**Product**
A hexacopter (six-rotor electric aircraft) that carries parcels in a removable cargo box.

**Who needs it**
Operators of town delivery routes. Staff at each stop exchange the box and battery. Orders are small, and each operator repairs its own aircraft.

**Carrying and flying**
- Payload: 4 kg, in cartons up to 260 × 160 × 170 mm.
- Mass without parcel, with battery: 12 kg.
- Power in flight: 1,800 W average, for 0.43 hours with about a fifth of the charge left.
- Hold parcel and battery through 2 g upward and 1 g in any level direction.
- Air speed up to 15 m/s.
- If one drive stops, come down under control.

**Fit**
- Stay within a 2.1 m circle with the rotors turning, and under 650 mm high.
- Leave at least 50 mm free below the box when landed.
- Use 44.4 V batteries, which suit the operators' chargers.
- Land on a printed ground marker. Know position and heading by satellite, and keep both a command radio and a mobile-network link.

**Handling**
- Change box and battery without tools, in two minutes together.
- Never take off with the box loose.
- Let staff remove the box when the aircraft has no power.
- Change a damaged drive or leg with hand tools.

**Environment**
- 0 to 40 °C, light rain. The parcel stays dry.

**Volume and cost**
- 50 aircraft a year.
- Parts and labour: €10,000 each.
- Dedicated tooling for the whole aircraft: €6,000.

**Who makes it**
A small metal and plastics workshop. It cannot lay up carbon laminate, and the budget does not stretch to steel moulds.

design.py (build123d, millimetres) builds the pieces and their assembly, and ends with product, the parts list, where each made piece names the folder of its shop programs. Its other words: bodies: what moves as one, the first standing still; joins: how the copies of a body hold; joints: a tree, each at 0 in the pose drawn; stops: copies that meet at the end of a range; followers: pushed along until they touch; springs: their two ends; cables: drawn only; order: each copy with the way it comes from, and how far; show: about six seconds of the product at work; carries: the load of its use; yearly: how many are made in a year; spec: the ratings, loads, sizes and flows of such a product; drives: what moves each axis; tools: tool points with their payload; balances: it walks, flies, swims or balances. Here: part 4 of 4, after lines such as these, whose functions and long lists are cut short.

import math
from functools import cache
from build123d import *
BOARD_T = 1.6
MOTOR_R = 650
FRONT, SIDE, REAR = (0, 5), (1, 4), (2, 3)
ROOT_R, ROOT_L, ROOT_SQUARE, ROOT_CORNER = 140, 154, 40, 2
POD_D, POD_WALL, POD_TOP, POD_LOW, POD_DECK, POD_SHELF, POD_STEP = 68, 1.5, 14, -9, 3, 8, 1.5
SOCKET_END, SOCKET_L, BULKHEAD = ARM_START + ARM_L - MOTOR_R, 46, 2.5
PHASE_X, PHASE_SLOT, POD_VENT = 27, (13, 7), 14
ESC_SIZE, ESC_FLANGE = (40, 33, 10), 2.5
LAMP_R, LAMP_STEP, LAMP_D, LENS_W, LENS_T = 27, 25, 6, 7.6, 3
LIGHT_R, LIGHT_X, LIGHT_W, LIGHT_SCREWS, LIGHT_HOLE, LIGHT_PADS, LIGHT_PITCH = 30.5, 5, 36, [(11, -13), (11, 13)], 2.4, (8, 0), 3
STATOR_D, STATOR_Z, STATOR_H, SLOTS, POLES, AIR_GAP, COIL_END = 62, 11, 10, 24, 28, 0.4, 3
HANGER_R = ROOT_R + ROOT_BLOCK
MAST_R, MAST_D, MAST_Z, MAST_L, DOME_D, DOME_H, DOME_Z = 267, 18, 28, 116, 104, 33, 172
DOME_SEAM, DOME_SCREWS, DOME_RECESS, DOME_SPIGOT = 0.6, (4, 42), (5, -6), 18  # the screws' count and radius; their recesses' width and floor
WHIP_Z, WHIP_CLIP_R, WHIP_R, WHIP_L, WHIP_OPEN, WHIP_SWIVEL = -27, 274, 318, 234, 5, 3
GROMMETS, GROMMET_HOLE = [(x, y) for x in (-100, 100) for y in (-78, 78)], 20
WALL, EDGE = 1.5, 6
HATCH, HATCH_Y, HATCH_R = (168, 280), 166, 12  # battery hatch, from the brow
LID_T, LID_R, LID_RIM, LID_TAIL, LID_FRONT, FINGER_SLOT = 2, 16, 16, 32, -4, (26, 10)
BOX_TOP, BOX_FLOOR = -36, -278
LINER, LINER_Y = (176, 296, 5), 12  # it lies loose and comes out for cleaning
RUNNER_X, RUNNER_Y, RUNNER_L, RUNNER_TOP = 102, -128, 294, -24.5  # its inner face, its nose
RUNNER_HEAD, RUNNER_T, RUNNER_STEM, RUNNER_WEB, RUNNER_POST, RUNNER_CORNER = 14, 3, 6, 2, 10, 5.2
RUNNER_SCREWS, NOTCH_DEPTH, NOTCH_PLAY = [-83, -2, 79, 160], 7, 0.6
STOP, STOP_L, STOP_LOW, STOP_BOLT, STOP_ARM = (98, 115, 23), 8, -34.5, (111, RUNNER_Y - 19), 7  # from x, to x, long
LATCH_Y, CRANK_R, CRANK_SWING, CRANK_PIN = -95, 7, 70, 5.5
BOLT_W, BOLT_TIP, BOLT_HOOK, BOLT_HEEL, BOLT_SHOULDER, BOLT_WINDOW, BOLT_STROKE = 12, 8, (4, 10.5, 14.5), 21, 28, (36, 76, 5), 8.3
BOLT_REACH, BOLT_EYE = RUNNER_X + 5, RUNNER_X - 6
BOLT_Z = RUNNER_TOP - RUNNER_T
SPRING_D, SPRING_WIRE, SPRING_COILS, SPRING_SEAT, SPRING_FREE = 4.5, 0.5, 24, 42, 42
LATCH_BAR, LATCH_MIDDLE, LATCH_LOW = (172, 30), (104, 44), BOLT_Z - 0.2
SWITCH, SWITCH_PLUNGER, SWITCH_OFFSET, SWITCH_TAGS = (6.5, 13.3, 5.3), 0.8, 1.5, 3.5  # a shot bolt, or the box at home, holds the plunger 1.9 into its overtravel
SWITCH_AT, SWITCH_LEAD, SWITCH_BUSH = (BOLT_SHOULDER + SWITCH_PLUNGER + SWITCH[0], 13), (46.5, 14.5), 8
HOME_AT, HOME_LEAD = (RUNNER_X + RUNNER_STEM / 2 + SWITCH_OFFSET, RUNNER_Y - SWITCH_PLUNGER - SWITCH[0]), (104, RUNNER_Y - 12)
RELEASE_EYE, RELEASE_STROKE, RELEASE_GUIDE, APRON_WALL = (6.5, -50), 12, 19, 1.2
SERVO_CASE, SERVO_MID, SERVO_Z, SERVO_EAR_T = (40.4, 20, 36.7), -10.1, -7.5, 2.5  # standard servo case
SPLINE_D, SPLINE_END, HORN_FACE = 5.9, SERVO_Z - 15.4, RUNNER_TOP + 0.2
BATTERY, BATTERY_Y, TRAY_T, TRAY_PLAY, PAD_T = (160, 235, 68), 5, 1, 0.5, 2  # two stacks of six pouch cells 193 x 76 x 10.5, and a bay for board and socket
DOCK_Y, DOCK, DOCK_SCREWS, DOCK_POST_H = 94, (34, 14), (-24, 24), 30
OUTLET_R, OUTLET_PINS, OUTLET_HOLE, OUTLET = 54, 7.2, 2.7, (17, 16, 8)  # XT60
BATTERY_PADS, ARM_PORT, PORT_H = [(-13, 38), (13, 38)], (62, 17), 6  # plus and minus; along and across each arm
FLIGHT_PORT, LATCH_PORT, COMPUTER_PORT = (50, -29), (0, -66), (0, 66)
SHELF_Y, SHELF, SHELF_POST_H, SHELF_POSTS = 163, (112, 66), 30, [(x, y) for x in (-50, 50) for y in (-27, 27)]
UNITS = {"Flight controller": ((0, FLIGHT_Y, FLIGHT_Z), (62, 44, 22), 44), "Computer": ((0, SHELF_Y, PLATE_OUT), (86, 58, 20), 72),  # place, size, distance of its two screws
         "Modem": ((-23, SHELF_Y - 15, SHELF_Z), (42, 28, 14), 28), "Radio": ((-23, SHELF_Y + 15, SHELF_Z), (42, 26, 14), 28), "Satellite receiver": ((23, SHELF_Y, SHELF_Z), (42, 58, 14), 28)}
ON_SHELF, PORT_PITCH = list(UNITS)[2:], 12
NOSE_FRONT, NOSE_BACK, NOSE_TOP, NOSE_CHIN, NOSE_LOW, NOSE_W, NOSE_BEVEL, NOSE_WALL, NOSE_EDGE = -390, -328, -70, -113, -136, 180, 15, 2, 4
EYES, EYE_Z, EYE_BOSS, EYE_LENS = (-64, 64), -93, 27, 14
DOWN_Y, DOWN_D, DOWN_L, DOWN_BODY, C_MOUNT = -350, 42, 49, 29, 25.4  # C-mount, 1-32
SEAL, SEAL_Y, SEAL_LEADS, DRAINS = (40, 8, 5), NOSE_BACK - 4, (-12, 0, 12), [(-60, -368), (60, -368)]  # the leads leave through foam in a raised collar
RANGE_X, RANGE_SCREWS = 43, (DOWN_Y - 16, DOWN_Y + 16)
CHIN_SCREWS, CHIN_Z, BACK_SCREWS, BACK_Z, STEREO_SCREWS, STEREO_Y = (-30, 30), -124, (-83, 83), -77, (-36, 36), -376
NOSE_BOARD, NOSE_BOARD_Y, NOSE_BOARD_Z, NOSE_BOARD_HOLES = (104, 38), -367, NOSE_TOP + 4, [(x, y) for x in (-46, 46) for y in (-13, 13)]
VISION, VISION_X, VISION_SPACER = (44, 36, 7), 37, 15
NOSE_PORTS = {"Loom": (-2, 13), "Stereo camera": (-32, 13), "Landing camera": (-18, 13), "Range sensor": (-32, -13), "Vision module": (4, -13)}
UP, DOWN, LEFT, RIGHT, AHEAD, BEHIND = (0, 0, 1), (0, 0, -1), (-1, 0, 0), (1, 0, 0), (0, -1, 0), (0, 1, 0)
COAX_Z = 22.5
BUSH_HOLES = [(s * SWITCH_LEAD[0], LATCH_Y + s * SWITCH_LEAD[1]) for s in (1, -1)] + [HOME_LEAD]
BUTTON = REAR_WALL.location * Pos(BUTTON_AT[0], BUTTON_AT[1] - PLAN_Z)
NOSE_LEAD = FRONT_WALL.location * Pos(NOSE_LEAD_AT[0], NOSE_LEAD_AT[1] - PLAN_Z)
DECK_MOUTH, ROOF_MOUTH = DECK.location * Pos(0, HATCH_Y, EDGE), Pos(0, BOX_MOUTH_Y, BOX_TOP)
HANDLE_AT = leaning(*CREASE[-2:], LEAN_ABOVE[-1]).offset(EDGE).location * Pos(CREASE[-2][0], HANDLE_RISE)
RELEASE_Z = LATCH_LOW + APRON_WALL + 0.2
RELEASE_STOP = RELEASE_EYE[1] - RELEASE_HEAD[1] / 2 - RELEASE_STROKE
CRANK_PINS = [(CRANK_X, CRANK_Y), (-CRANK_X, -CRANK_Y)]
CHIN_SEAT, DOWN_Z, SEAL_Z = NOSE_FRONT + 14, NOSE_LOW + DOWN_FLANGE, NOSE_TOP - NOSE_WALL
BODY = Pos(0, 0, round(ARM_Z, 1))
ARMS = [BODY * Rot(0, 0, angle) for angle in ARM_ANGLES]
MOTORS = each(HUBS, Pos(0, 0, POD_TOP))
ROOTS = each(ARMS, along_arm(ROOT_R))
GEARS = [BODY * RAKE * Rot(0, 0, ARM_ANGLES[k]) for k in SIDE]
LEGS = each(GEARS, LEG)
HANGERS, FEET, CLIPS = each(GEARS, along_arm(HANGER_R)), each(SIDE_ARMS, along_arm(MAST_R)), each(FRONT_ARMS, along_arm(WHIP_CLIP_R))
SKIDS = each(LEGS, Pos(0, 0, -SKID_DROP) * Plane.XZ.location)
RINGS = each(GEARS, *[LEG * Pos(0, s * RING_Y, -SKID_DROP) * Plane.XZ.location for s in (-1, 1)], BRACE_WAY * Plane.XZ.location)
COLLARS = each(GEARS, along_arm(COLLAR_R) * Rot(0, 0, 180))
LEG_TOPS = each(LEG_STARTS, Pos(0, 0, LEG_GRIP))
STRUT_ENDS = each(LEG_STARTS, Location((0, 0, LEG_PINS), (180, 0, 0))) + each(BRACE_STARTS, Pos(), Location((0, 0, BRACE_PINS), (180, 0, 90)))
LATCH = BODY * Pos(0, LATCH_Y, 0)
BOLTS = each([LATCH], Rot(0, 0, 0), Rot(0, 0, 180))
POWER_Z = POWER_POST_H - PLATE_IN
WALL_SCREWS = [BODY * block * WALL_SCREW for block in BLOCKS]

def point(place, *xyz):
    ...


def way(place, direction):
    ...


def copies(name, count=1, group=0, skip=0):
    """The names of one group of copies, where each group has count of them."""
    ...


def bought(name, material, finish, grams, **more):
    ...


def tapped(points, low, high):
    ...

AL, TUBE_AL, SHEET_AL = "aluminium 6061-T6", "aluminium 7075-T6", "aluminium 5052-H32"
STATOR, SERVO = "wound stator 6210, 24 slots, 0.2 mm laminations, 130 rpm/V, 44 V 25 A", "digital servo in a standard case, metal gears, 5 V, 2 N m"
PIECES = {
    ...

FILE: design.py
    **{name: bought("sealed subminiature snap switch 13.3 x 6.5 x 5.3, long-stroke plunger with 2.5 overtravel, 0.75 N, solder tags, 30 V 0.1 A", "PBT-GF30", "black plastic", 0.7) for name in ("Lock switch", "Home switch")},
    "Servo case": bought(SERVO, "ABS", "black plastic", 58.8), "Servo output": bought(SERVO, "steel", "steel", 1.2, threads=tapped([(0, 0)], 0, 4.8)),
    "Servo horn": bought("round servo horn 20 mm, 25 teeth, aluminium", AL, "aluminium", 2.4, threads=tapped(CRANK_PINS, 0, 2.5)),
}


def propeller(k):
    return f"Propeller {('CCW', 'CW')[k % 2]}-{k // 2 + 1}"


def lamp(k, part):
    return f"Red {part}-{FRONT.index(k) + 1}" if k in FRONT else f"Green {part}-{k}"


def rotor(k):
    singles = [f"{name}-{k + 1}" for name in ("Bell", "Flux ring", "Magnet ring", "Motor shaft", "Shim", "Circlip", "Propeller washer")]
    return singles + [propeller(k)] + copies("Bearing inner ring", 2, k) + copies("Propeller screw", 2, k)


SIX, TWO = range(6), range(2)
ROTORS = [f"rotor {k + 1}" for k in SIX]
HANGER_NAMES, END_NAMES = ("Left hanger-1", "Right hanger-1"), copies("Strut end", 8) + copies("Leg top", 4)
STRUTS = {**{f"Leg-{n + 1}": (n, 8 + n) for n in range(4)}, **{f"Brace-{s + 1}": (4 + 2 * s, 5 + 2 * s) for s in TWO}}  # their two ends
BODIES = {
    "frame": ["Bottom plate-1"], **{ROTORS[k]: rotor(k) for k in SIX},
    "crank": ["Servo output-1", "Servo horn-1", "Horn screw-1", *copies("Crank pin", 2)], "right bolt": ["Latch bolt-1"], "left bolt": ["Latch bolt-2"], "release": ["Release slide-1"],
    "box": ["Box hood-1", "Box tub-1", "Box liner-1", "Box gasket-1", "Runner-1", "Left runner-1", *copies("Runner washer", 8), *copies("Runner screw", 8), *copies("Rim magnet", 8, 1),
            "Box handle-1", *copies("Handle washer", 4), *copies("Handle screw", 4), *copies("Strap anchor", 2), "Parcel strap-1"],
    "box lid": ["Box lid-1", *copies("Lid magnet", 8, 1)],
    "battery lid": ["Battery lid-1", *copies("Lid hook", 2), *copies("Hook rivet", 4), *copies("Lid magnet", 8)],
}
JOINS = [
    # An arm plug holds by its sprung contacts and is pulled by hand
    *[[f"{a}-{k + 1}", f"{b}-{k + 1}", how] for k in SIX for a, b, how in (
        ("Arm tube", "Root block", "glue"), ("Pod", "Arm tube", "clamp"), ("Pod cap", "Arm tube", "clamp"), ("Pod pin", "Pod cap", "press"), ("Stator core", "Motor base", "glue"), ("Motor shaft", "Bell", "press"),
        ("Flux ring", "Bell", "glue"), ("Magnet ring", "Flux ring", "glue"), ("Circlip", "Motor shaft", "snap"), ("Arm plug", "Arm outlet", "press"))],
    *[[ring, f"Motor base-{k + 1}", "press"] for k in SIX for ring in copies("Bearing outer ring", 2, k)],
    *[[ring, f"Motor shaft-{k + 1}", "press"] for k in SIX for ring in copies("Bearing inner ring", 2, k)],  # a push fit between bell and circlip
    *[[outlet, "Power board-1", "solder"] for outlet in copies("Arm outlet", 6)],
    *[[name, f"Root block-{arms[s] + 1}", "clamp"] for s in TWO for name, arms in ((HANGER_NAMES[s], SIDE), (f"Mast foot-{s + 1}", SIDE), (f"Whip clip-{s + 1}", FRONT))],
    *[[f"Mast-{s + 1}", f"Mast foot-{s + 1}", "glue"] for s in TWO],
    *[[f"Brace collar-{s + 1}", f"Arm tube-{SIDE[s] + 1}", "clamp"] for s in TWO],
    *[[name, f"Skid-{s + 1}", how] for s in TWO for names, how in ((copies("Skid ring", 3, s), "clamp"), (copies("Skid cap", 2, s), "press")) for name in names],
    *[[END_NAMES[e], name, "glue"] for name, ends in STRUTS.items() for e in ends],
    *[[grommet, "Top plate-1", "snap"] for grommet in copies("Grommet", 4)], ["Nose grommet-1", "Shell-1", "snap"],
    *[[damper, panel, "snap"] for damper in copies("Damper", 4) for panel in ("Top plate-1", "Flight controller plate-1")],
    ["Battery pad-1", "Battery tray-1", "glue"], *[[strap, "Battery-1", "tie"] for strap in copies("Battery strap", 2)],
    *[[magnet, panel, "glue"] for name, panels in (("Lid magnet", ("Battery lid-1", "Box lid-1")), ("Rim magnet", ("Shell-1", "Box hood-1"))) for n, panel in enumerate(panels) for magnet in copies(name, 8, n)],
    ["Hatch gasket-1", "Shell-1", "glue"], ["Lead seal-1", "Nose housing-1", "glue"], *[[switch, "Latch housing-1", "glue"] for switch in (*copies("Lock switch", 2), "Home switch-1")],
    ["Box tub-1", "Box hood-1", "glue"], ["Box gasket-1", "Box hood-1", "glue"], ["Box liner-1", "Box tub-1", "rests"],
    *[join for anchor in copies("Strap anchor", 2) for join in ([anchor, "Box tub-1", "glue"], ["Parcel strap-1", anchor, "tie"])],
]

BOX_OUT, LID_OFF = 360, 60  # so far out, the box has left its rails and is carried by hand or by the ground station
JOINTS = [
    *[{"name": ROTORS[k], "type": "hinge", "on": "frame", "moves": ROTORS[k], "at": point(MOTORS[k], 0, 0, STATOR_Z), "axis": [0, 0, (1, -1)[k % 2]]} for k in SIX],
    {"name": "latch", "type": "hinge", "on": "frame", "moves": "crank", "at": point(LATCH, 0, 0, HORN_FACE), "axis": [0, 0, 1], "range": [0, CRANK_SWING]},
    *[{"name": name, "type": "slide", "on": "frame", "moves": name, "at": point(bolt, SPRING_SEAT, 0, BOLT_Z), "axis": way(bolt, RIGHT), "range": [-BOLT_STROKE, 0]} for name, bolt in zip(("right bolt", "left bolt"), BOLTS)],
    {"name": "release", "type": "slide", "on": "frame", "moves": "release", "at": point(LATCH, 0, RELEASE_STOP, RELEASE_Z), "axis": [0, -1, 0], "range": [0, RELEASE_STROKE], "after": {"latch": CRANK_SWING}, "holds_by": "hand"},
    {"name": "box", "type": "slide", "on": "frame", "moves": "box", "at": point(BODY, 0, 0, RUNNER_TOP), "axis": [0, 1, 0], "range": [0, BOX_OUT], "after": {"latch": CRANK_SWING}, "comes_out": True, "holds_by": ["Latch bolt-1", "Runner-1"]},
    {"name": "box lid", "type": "slide", "on": "box", "moves": "box lid", "at": point(BODY * ROOF_MOUTH), "axis": [0, 0, 1], "range": [0, LID_OFF], "after": {"latch": CRANK_SWING, "box": BOX_OUT}, "comes_out": True,
     "holds_by": ["Lid magnet-9", "Rim magnet-9"]},
    {"name": "battery lid", "type": "slide", "on": "frame", "moves": "battery lid", "at": point(BODY * DECK_MOUTH), "axis": way(DECK_MOUTH, AHEAD), "range": [0, HATCH_Y + HATCH[1] / 2 + LID_TAIL], "comes_out": True, "holds_by": ["Lid magnet-1", "Rim magnet-1"]},
]


def lead(d, colour, place, *corners):
    """A cable that runs straight from corner to corner of place, bent to four diameters where there is room."""
    p = [Vector(xyz) for xyz in corners]
    runs = [(b - a).normalized() for a, b in zip(p, p[1:])]
    room = [(b - a).length * (0.98 if n in (0, len(runs) - 1) else 0.49) for n, (a, b) in enumerate(zip(p, p[1:]))]
    through = [(p[0], runs[0])]
    for n, (before, after) in enumerate(zip(runs, runs[1:])):
        back = min(max(4 * d * math.tan(math.radians(before.get_angle(after) / 2)), 2 * d), *room[n:n + 2])
        through += [(p[n + 1] - before * back, before), (p[n + 1] + after * back, after)]
    return {"d": d, "finish": f"{colour} rubber", "through": [["frame", point(place, *xyz), way(place, tuple(run))] for xyz, run in [*through, (p[-1], runs[-1])]]}


def plug(d, colour, place, start, end):
    """The body of a plug on its cable."""
    return lead(d, colour, place, start, end)


def port(name, side, n):
    """The floor of socket n, counted from the front, in the left (-1) or right (1) end of a unit."""
    (x, y, z), (long, wide, high), _ = UNITS[name]
    return x + side * (long / 2 - 1.5), y + (n - (wide // PORT_PITCH - 1) / 2) * PORT_PITCH, z + high / 2 - 1


def into(name, side, n, lane):
    """The way into that socket from a lane beside the battery."""
    x, y, z = port(name, side, n)
    return [(side * lane, y, z), (x, y, z)]


def nose_port(name, rise=10):
    x, y = NOSE_PORTS[name]
    return [(x, NOSE_BOARD_Y + y, NOSE_BOARD_Z + BOARD_T + PORT_H + z) for z in (rise, 0)]


def power_port(x, y, rise=11):
    return [(x, y, POWER_Z + BOARD_T + PORT_H + z) for z in (0, rise)]


PLUG_END, PLUG_Z = OUTLET_R + OUTLET[0] + 8, POWER_Z + BOARD_T + OUTLET[2] / 2
NECK, ESC_END = MOTOR_R + SOCKET_END, MOTOR_R - ESC_SIZE[0] / 2
LANES, LANE_Y = [BATTERY[0] / 2 + x for x in (10, 17, 24, 30)], SHELF_Y - 33.5  # beside and behind the battery
RISER_X, RISER_Y = GROMMETS[-1]


def arm_leads(arm):
    def inside(y, z):
        return [(ROOT_R - 10, y, z), (NECK - 50, y, z)]
    power = [lead(3.4, colour, arm, (PLUG_END, s * OUTLET_PINS / 2, PLUG_Z), (PLUG_END + 20, s * OUTLET_PINS / 2, PLUG_Z), *inside(s * 2, -4.5), (NECK - 10, s * 1.9, -1), (NECK + 15, s * 1.9, -1), (ESC_END, s * 2, 1))
             for s, colour in ((1, "red"), (-1, "black"))]
    signal = lead(2, "white", arm, *power_port(*ARM_PORT), *inside(5.5, -6), (NECK - 10, 4.4, -4.5), (NECK + 15, 4.4, -4.5), (ESC_END, 7, 0))
    light = [lead(1.2, colour, arm, *power_port(ARM_PORT[0] + s, ARM_PORT[1] - 1.5, 8), *inside(s * 0.7, -8), (NECK - 10, s * 0.7, -6), (NECK + 15, s * 0.7, -6), (MOTOR_R - 6, s * 0.7, -3.5),
                  (MOTOR_R + LIGHT_PADS[0], LIGHT_PADS[1] + s * LIGHT_PITCH / 2, POD_LOW + LENS_T + BOARD_T + 0.6)) for s, colour in ((-1, "red"), (1, "black"))]
    phases = [lead(2.2, "black", arm, (MOTOR_R + ESC_SIZE[0] / 2, y, 1), (MOTOR_R + PHASE_X, y, 1), (MOTOR_R + PHASE_X, y, POD_TOP + STATOR_Z - COIL_END)) for y in (-3, 0, 3)]
    couplings = [plug(d, colour, arm, (NECK - back, y, z), (NECK - back - 24, y, z)) for d, colour, back, y, z in ((10, "yellow", 55, 0, -4.5), (8, "white", 90, 3, -6))]
    return [*power, signal, *light, *phases, *couplings]


def mast_lead(s, *onward):
    outside = [(MAST_R, 0, MAST_Z + MAST_L - DOME_SPIGOT), (MAST_R, 0, COAX_Z + 1), (MAST_R - 24, 0, COAX_Z + 1), (HANGER_R + 20, -10.4, COAX_Z + 1), (HANGER_R - 16, -10.4, COAX_Z + 1), (150, 0, 25), (118, 30, 27)]
    return lead(2.5, "black", BODY, *[(s * x, y, z) for x, y, z in outside], *onward)


def whip_lead(s, *onward):
    outside = [(WHIP_CLIP_R - 7, 0, WHIP_Z), (245, 0, WHIP_Z), (214, 15, -14), (200, 23, -9), (150, 26, 0), (115, 16, 6)]
    return lead(2.5, "black", BODY, *[tuple((Rot(0, 0, 270 + s * 30) * Pos(r, -s * t, z)).position) for r, t, z in outside], *onward)


def switch_lead(tag, bush, *onward):
    return lead(1.2, "grey", BODY, tag, (*bush, tag[2]), (*bush, -6), *onward, *reversed(power_port(LATCH_PORT[0] - 3, LATCH_PORT[1], 8)))


def release_wire(side, bolt):
    start, end = Vector(side * BOLT_EYE, 0, RUNNER_TOP + 0.4), Vector(side * RELEASE_EYE[0], RELEASE_EYE[1], RUNNER_TOP + 0.4)
    run = way(LATCH, tuple((end - start).normalized()))
    return {"d": 0.8, "finish": "stainless steel", "through": [[bolt, point(LATCH, *start), run], ["release", point(LATCH, *end), run]]}


# Supply rails
# 44.4 V, 49 A in loaded hover and 129 A peak: battery (with its fuse and cut-off), dock, two 8 AWG leads, shunt and power board; from each XT60 outlet two 14 AWG
#   leads (21.5 A peak) to a 40 A speed controller, and three phase leads to its motor. The controllers read the back EMF: there are no encoders or brakes
#   Each arm's leads part in the tube's outer end, at an XT30 pair (30 A peak) and a three-way plug for throttle and lights; both pass the pod's neck
# 12 V 3 A, behind its own fuse: six light boards, each on a resettable fuse; the computer, which feeds the modem by USB and the nose board by the loom
# 5 V 3 A, behind its own fuse: flight controller, through the flight harness, which also carries six throttle lines, servo pulse, lock signal, pack current and pack voltage
#   The flight controller itself feeds and reads the satellite receiver and the command radio, so it flies home without the computer
# 5 V 3 A, behind its own fuse: latch servo, through the latch port; it is also the flight controller's second supply
# 5 V 2 A on the nose board: stereo camera, landing camera, range sensor and vision module, on JST PH plugs; the loom's 12 V comes in on a JST XH, which none of them fits
# The arming button, on a plug that is reached through the hatch, goes to the flight controller's safety input, which cuts all six throttle lines
# The two lock switches and the home switch lie in series at the latch port: it arms only with the box at its stop and both bolts shot
# The satellite leads end in MMCX plugs, 4 across, which pass the slots of the mast feet
CABLES = [
    *[cable for arm in ARMS for cable in arm_leads(arm)],
    *[lead(6, colour, BODY, (x, DOCK_Y - DOCK[1] / 2, 15.3), (x, y, 15.3), (x, y, POWER_Z + BOARD_T)) for (x, y), colour in zip(BATTERY_PADS, ("red", "black"))],
    lead(4, "grey", BODY, *power_port(*FLIGHT_PORT, 14), (RISER_X, -RISER_Y, 8), (RISER_X, -RISER_Y, 43), *into("Flight controller", 1, 1, LANES[1])),
    lead(2, "brown", BODY, (SERVO_MID + SERVO_CASE[0] / 2, LATCH_Y, 12), (28, LATCH_Y, 12), *reversed(power_port(LATCH_PORT[0] + 2, LATCH_PORT[1], 14))),
    switch_lead((SWITCH_AT[0] + SWITCH_TAGS, BUSH_HOLES[0][1], LATCH_LOW + 2), BUSH_HOLES[0]),
    switch_lead((-SWITCH_AT[0] - SWITCH_TAGS, BUSH_HOLES[1][1], LATCH_LOW + 2), BUSH_HOLES[1], (-44, -76, 3)),
    switch_lead((HOME_LEAD[0], HOME_AT[1] - 1, STOP_LOW + 2), HOME_LEAD, (100, -115, 0), (86, -96, 3)),
    release_wire(1, "right bolt"), release_wire(-1, "left bolt"),
    lead(2.5, "red", BODY, *power_port(*COMPUTER_PORT), (RISER_X - 2, RISER_Y + 2, 4), (RISER_X - 2, RISER_Y + 2, 40), *into("Computer", 1, 0, LANES[0])),
    lead(2.5, "black", BODY, *reversed(into("Computer", -1, 0, LANES[0])), *into("Flight controller", -1, 2, LANES[0])),
    lead(2.5, "black", BODY, *reversed(into("Modem", -1, 1, LANES[0] - 8)), *into("Computer", -1, 1, LANES[0] - 8)),
    lead(2.5, "black", BODY, *reversed(into("Radio", -1, 0, LANES[2])), *into("Flight controller", -1, 1, LANES[2])),
    lead(2.5, "black", BODY, *reversed(into("Satellite receiver", 1, 0, LANES[0])), *into("Flight controller", 1, 2, LANES[0])),
    lead(2, "yellow", BODY, *[tuple((BUTTON * Pos(0, 0, z)).position) for z in (-23, -48)], (-LANES[3], 120, 33), (-LANES[3], -100, 33), *into("Flight controller", -1, 0, LANES[2])),
    plug(6, "white", BODY, (-LANES[3], 30, 33), (-LANES[3], 10, 33)),
    mast_lead(1, (114, 100, 29), *into("Satellite receiver", 1, 1, LANES[2])),
    mast_lead(-1, (-116, LANE_Y, 27), (LANES[3], LANE_Y, 27), *into("Satellite receiver", 1, 2, LANES[3] + 2)),
    whip_lead(-1, (-RISER_X + 3, 20, 6), (-RISER_X + 3, RISER_Y, 6), (-RISER_X + 3, RISER_Y, 45), *into("Modem", -1, 0, LANES[1])),
    whip_lead(1, (20, -30, 12), (-RISER_X - 3, RISER_Y, 8), (-RISER_X - 3, RISER_Y, 40), (-LANES[3] - 2, 150, 44), *into("Radio", -1, 1, LANES[3])),
    lead(3, "black", BODY, *reversed(nose_port("Loom", 13)), (30, -300, -42), (40, -255, -8), *[tuple((NOSE_LEAD * Pos(0, 0, z)).position) for z in (30, -18)], (36, -135, 6), (62, -88, 13), (106, -20, 10),
         (RISER_X + 3, RISER_Y - 1, 8), (RISER_X + 3, RISER_Y - 1, 48), *into("Computer", 1, 1, LANES[1])),
    lead(2.5, "black", BODY, (SEAL_LEADS[0], STEREO_Y + BOARD_T, EYE_Z), (SEAL_LEADS[0], SEAL_Y, EYE_Z), (SEAL_LEADS[0], SEAL_Y, -48), *nose_port("Stereo camera")),
    lead(2.5, "black", BODY, (0, DOWN_Y, DOWN_Z + DOWN_BODY), (0, DOWN_Y, -95), (SEAL_LEADS[1], SEAL_Y, -85), (SEAL_LEADS[1], SEAL_Y, -48), *nose_port("Landing camera")),
    lead(2.6, "black", BODY, (RANGE_X, DOWN_Y, NOSE_LOW), (RANGE_X, DOWN_Y, -110), (SEAL_LEADS[2], SEAL_Y, -88), (SEAL_LEADS[2], SEAL_Y, -42), *nose_port("Range sensor", 16)),
    lead(2.6, "black", BODY, (VISION_X - VISION[0] / 2, *nose_port("Vision module", 10.5)[0][1:]), *nose_port("Vision module", 10.5)),
]


def put(what, direction=UP, travel=40, place=BODY):
    """A step of assembly; direction is that of place."""
    return {"put": [what] if isinstance(what, str) else what, "from": way(place, direction), "travel": travel}


def group(name, first, *steps):
    return {"group": name, "steps": [{"put": [first]}, *steps]}


def bolted(bolts, nuts, place=BODY, direction=RIGHT, travel=30):
    return [put(bolts, direction, travel, place), put(nuts, tuple(-v for v in direction), 12, place)]


def drive_steps(k):
    """The shaft goes into the upper bearing while an anvil reaches its inner ring through the empty lower seat; the lower bearing follows, under a punch that bears on both its rings."""
    n, (lower, upper) = k + 1, zip(copies("Bearing outer ring", 2, k), copies("Bearing inner ring", 2, k))
    return [
        group(f"bell {n}", f"Bell-{n}", put(f"Motor shaft-{n}"), put(f"Flux ring-{n}", DOWN), put(f"Magnet ring-{n}", DOWN)),
        group(f"light {n}", f"Pod cover-{n}", put(lamp(k, "lens")), put(lamp(k, "light board")), put(copies("Light board screw", 2, k))),
        group(f"drive {n}", f"Motor base-{n}", put(list(upper)), put([f"Stator core-{n}", f"Stator winding-{n}"]), put(f"@bell {n}"), put(list(lower), DOWN), put(f"Shim-{n}", DOWN), put(f"Circlip-{n}", DOWN),
              put(f"Pod-{n}", DOWN), put(copies("Motor screw", 4, k), DOWN), put(f"Speed controller-{n}", DOWN), put(copies("Controller screw", 2, k), DOWN), put(f"@light {n}", DOWN), put(copies("Pod cover screw", 2, k), DOWN)),
        put(f"@drive {n}", RIGHT, 60, ARMS[k]), group(f"cap {n}", f"Pod cap-{n}", put(f"Pod pin-{n}")), put(f"@cap {n}"), put(copies("Pod cap screw", 4, k))]


def arm_steps(k):
    n, fittings = k + 1, []
    if k in SIDE:
        s = SIDE.index(k)
        fittings = [put(HANGER_NAMES[s], UP, 110, ROOTS[k]), *bolted(f"Hanger bolt-{s + 1}", f"Hanger nut-{s + 1}", ROOTS[k], travel=55), put(f"Hanger screw-{s + 1}", RIGHT, 30, HANGERS[s]),
                    put(f"Mast foot-{s + 1}", UP, 50, ROOTS[k]), *bolted(f"Clip bolt-{s + 1}", f"Clip nut-{s + 1}", FEET[s])]
    if k in FRONT:
        s = FRONT.index(k)
        fittings = [put(f"Whip clip-{s + 1}", UP, 40, ROOTS[k]), *bolted(f"Clip bolt-{s + 3}", f"Clip nut-{s + 3}", CLIPS[s]), put(f"Antenna jack-{s + 1}", DOWN, 20, ROOTS[k]), put(f"Jack nut-{s + 1}", UP, 20, ROOTS[k])]
    return [group(f"arm {n}", f"Root block-{n}", *fittings, put(f"Arm tube-{n}", UP, 80, ROOTS[k]), *bolted(f"Arm bolt-{n}", f"Arm nut-{n}", ROOTS[k], travel=50)),
            put(f"@arm {n}", UP, 60), put(copies("Root screw", 4, k), DOWN)]


def strut(name):
    places = STRUT_ENDS + LEG_TOPS
    ends = [step for e in STRUTS[name] for step in (put(END_NAMES[e], DOWN, 30, places[e]), *bolted(f"Strut bolt-{e + 1}", f"Strut nut-{e + 1}", places[e]))]
    return group(name.lower(), name, *ends)


def gear_steps(s):
    rings, caps = copies("Skid ring", 3, s), copies("Skid cap", 2, s)
    return [
        *[step for n in (2 * s, 2 * s + 1) for step in (strut(f"Leg-{n + 1}"), put(f"@leg-{n + 1}", DOWN, 60, LEGS[s]), put(copies("Leg screw", 2, n), LEFT, 20, LEGS[s]))],
        group(f"skid {s + 1}", f"Skid-{s + 1}", put(rings[2], UP, 300, SKIDS[s]), put(rings[0], UP, 170, SKIDS[s]), put(rings[1], DOWN, 170, SKIDS[s]), put(caps[0], UP, 30, SKIDS[s]), put(caps[1], DOWN, 30, SKIDS[s])),
        put(f"@skid {s + 1}", DOWN, 40, LEGS[s]), *bolted(copies("Ring bolt", 2, 0, 3 * s), copies("Ring nut", 2, 0, 3 * s), LEGS[s]),
        strut(f"Brace-{s + 1}"), put(f"@brace-{s + 1}", BEHIND, 50, GEARS[s]), *bolted(f"Ring bolt-{3 * s + 3}", f"Ring nut-{3 * s + 3}", RINGS[3 * s + 2]),
        put(f"Brace collar-{s + 1}", RIGHT, 160, GEARS[s]), *bolted(f"Ring bolt-{s + 7}", f"Ring nut-{s + 7}", COLLARS[s])]


ORDER = [
    {"put": ["Bottom plate-1"]}, put(copies("Rail", 2), DOWN), *bolted(copies("Cargo bolt", 8), copies("Cargo nut", 8), direction=DOWN),
    put("Nose bracket-1", DOWN), *bolted(copies("Bracket bolt", 2), copies("Bracket nut", 2), direction=DOWN),
    group("latch", "Latch housing-1", put(["Servo case-1", "Servo output-1"]), put(copies("Servo screw", 4)), put("Servo horn-1", DOWN), put("Horn screw-1", DOWN), put(copies("Crank pin", 2), DOWN),
          put(copies("Latch bolt", 2), DOWN), put(copies("Latch spring", 2), DOWN), put([*copies("Lock switch", 2), "Home switch-1"], DOWN), put("Release slide-1")),
    put("@latch", DOWN, 60), put("Latch cover-1", DOWN), *bolted(copies("Cargo bolt", 6, 0, 8), copies("Cargo nut", 6, 0, 8), direction=DOWN),
    put(copies("Power board post", 4) + copies("Dock post", 2)), put(copies("Power board screw", 4) + copies("Dock screw", 2), DOWN),
    group("power board", "Power board-1", put(copies("Arm outlet", 6))), put("@power board"), put(copies("Power board screw", 4, 1)),
    put(copies("Dock washer", 2)), put("Battery dock-1"), put(copies("Dock washer", 2, 1)), put(copies("Dock screw", 2, 1)),
    *[step for k in SIX for step in arm_steps(k)], *[put(f"Arm plug-{k + 1}", RIGHT, 15, ARMS[k]) for k in SIX],
    put(copies("Frame post", 8), UP, 50), put(copies("Frame post screw", 8), DOWN), put(copies("Shell block", 4)), put(copies("Shell block screw", 4), DOWN),
    group("flight controller", "Flight controller plate-1", put("Flight controller-1"), put(copies("Unit screw", 2), DOWN)),
    group("deck", "Top plate-1", put(copies("Grommet", 4)), put("Battery tray-1"), *bolted(copies("Tray bolt", 4), copies("Tray nut", 4), direction=UP), put("Battery pad-1"),
          put([*copies("Damper", 4), *copies("Shelf post", 4), *copies("Shell post", 4), "Computer-1"]), put(copies("Shelf screw", 4) + copies("Shell screw", 4) + copies("Unit screw", 2, 1), DOWN), put("@flight controller")),
    put("@deck", UP, 60), put(copies("Root screw", 24, 1) + copies("Frame post screw", 8, 1)),
    group("shelf", "Shelf-1", put([f"{name}-1" for name in ON_SHELF]), put(copies("Unit screw", 6, 0, 4), DOWN)), put("@shelf"), put(copies("Shelf screw", 4, 1)),
    *[step for s in TWO for step in gear_steps(s)], *[step for k in SIX for step in drive_steps(k)],
    put(copies("Mast", 2)), put(copies("Satellite antenna", 2)), put(copies("Antenna screw", 2), BEHIND, 15), *[put(f"Whip antenna-{s + 1}", UP, 15, CLIPS[s]) for s in TWO],
    group("nose back", "Nose back-1", put("Landing camera-1", AHEAD, 70), put(copies("Camera screw", 2), BEHIND)),
    group("nose", "Nose housing-1", put("Stereo camera-1", BEHIND, 80), put(copies("Stereo screw", 2), BEHIND, 70), put("Range sensor-1", DOWN), put(copies("Range screw", 2), DOWN),
          put("Lead seal-1", BEHIND), put("@nose back", BEHIND, 60), put(copies("Nose back screw", 2), BEHIND), put(copies("Chin screw", 2), AHEAD), put("Landing lens-1", DOWN),
          put("Nose board-1", UP, 50), put(copies("Nose board screw", 2), UP, 50), put(copies("Vision spacer", 2), UP, 50), put("Vision module-1"), put(copies("Vision screw", 2))),
    put("@nose", DOWN, 60), *[step for s in TWO for step in bolted(copies("Nose bolt", 2, s), copies("Nose nut", 2, s), direction=(LEFT, RIGHT)[s])],
    group("shell", "Shell-1", put("Arming button-1", UP, 30, BUTTON), put("Button nut-1", DOWN, 30, BUTTON),
          put(["Hatch gasket-1", *copies("Rim magnet", 8), *copies("Lid keeper", 2)], UP, 20, DECK_MOUTH), put(copies("Keeper screw", 4), DOWN, 20, DECK_MOUTH)),
    put("@shell", UP, 160), put("Nose grommet-1", UP, 20, NOSE_LEAD), put(copies("Shell washer", 4)), put(copies("Shell screw", 4, 1)), *[put(copies("Shell block screw", 2, n + 2), UP, 15, WALL_SCREWS[2 * n]) for n in TWO],
    put("Battery-1", UP, 120), {"put": copies("Battery strap", 2), "in_place": "tied"},
    group("battery lid", "Battery lid-1", put(copies("Lid hook", 2), AHEAD, 30, DECK_MOUTH), put(copies("Hook rivet", 4) + copies("Lid magnet", 8), UP, 20, DECK_MOUTH)),
    {"put": ["@battery lid"], "path": [way(DECK_MOUTH, (0, -12, 0)), way(DECK_MOUTH, (0, 0, 40))]},
    group("tub", "Box tub-1", put([*copies("Strap anchor", 2), "Box liner-1"], UP, 200), {"put": ["Parcel strap-1"], "in_place": "tied"}), group("box lid", "Box lid-1", put(copies("Lid magnet", 8, 1))),
    group("box", "Box hood-1", put(["Runner-1", "Left runner-1"]), put(copies("Runner washer", 8), DOWN), put(copies("Runner screw", 8), DOWN),
          put("Box handle-1", UP, 20, HANDLE_AT), put(copies("Handle washer", 4), DOWN, 20, HANDLE_AT), put(copies("Handle screw", 4), DOWN, 20, HANDLE_AT),
          put(copies("Rim magnet", 8, 1)), put("Box gasket-1"), put("@tub", DOWN, 140), put("@box lid")),
    {**put("@box", BEHIND, 460), "aside": {"Latch bolt-1": [-NOTCH_DEPTH, 0, 0], "Latch bolt-2": [NOTCH_DEPTH, 0, 0]}},
    put([propeller(k) for k in SIX]), put(copies("Propeller washer", 6)), put(copies("Propeller screw", 12)),
]

product = {
    "name": "Delivery hexacopter with cargo box",
    "yearly": 50,
    "balances": True,
    "pieces": PIECES,
    "bodies": BODIES,
    "joins": JOINS,
    "joints": JOINTS,
    # 130 rpm/V gives 0.073 N m an ampere: 12 A continuous, 23 A peak. At 17.7 kg it hovers at 3,400 rpm and 0.85 N m; 4,850 rpm lift twice that weight
    "drives": [*[{"joint": ROTORS[k], "by": [f"Stator core-{k + 1}", f"Magnet ring-{k + 1}"], "rated": 0.9, "peak": 1.7, "speed": 4850 * 6} for k in SIX],
               {"joint": "latch", "by": ["Servo case-1", "Servo output-1"], "rated": 0.7, "peak": 2, "speed": 375}],
    "tools": [{"on": "Box liner-1", "at": point(BODY, 0, 0, BOX_FLOOR + WALL + LINER[2]), "payload_kg": 4}],
    "followers": [{"joint": name, "between": [f"Latch bolt-{n + 1}", f"Crank pin-{n + 1}"], "toward": 1} for n, name in enumerate(("right bolt", "left bolt"))],
    "stops": [*[{"joint": name, "at": end, "between": [f"Latch bolt-{n + 1}", "Latch housing-1"]} for n, name in enumerate(("right bolt", "left bolt")) for end in (-BOLT_STROKE, 0)],
              {"joint": "box", "at": 0, "between": ["Left runner-1", "Latch housing-1"]}, *[{"joint": "release", "at": end, "between": ["Release slide-1", "Latch housing-1"]} for end in (0, RELEASE_STROKE)],
              {"joint": "box lid", "at": 0, "between": ["Lid magnet-9", "Rim magnet-9"]}, {"joint": "battery lid", "at": 0, "between": ["Lid hook-1", "Shell-1"]}],
    "springs": [{"copy": f"Latch spring-{n + 1}", "from": ["frame", point(bolt, SPRING_SEAT, 0, BOLT_Z + RUNNER_T / 2)], "to": [name, point(bolt, BOLT_WINDOW[1], 0, BOLT_Z + RUNNER_T / 2)]}
                for n, (name, bolt) in enumerate(zip(("right bolt", "left bolt"), BOLTS))],
    "cables": CABLES,
    "order": ORDER,
    "carries": [{"on": ["Box liner-1"], "newtons": 40}],
    "show": [{"move": {"latch": CRANK_SWING}, "seconds": 0.4}, {"move": {"box": BOX_OUT}, "seconds": 1}, {"move": {"box lid": LID_OFF}, "seconds": 0.7}, {"move": {"box lid": 0}, "seconds": 0.7},
             {"move": {"box": 0}, "seconds": 1}, {"move": {"latch": 0}, "seconds": 0.4}, {"light": True, "seconds": 0.3}, {"move": {name: 1800 for name in ROTORS}, "seconds": 3, "steady": True}],
    "spec": {"grams": 12000, "volts": 44.4, "watts": 1800, "run_hours": 0.43},
}
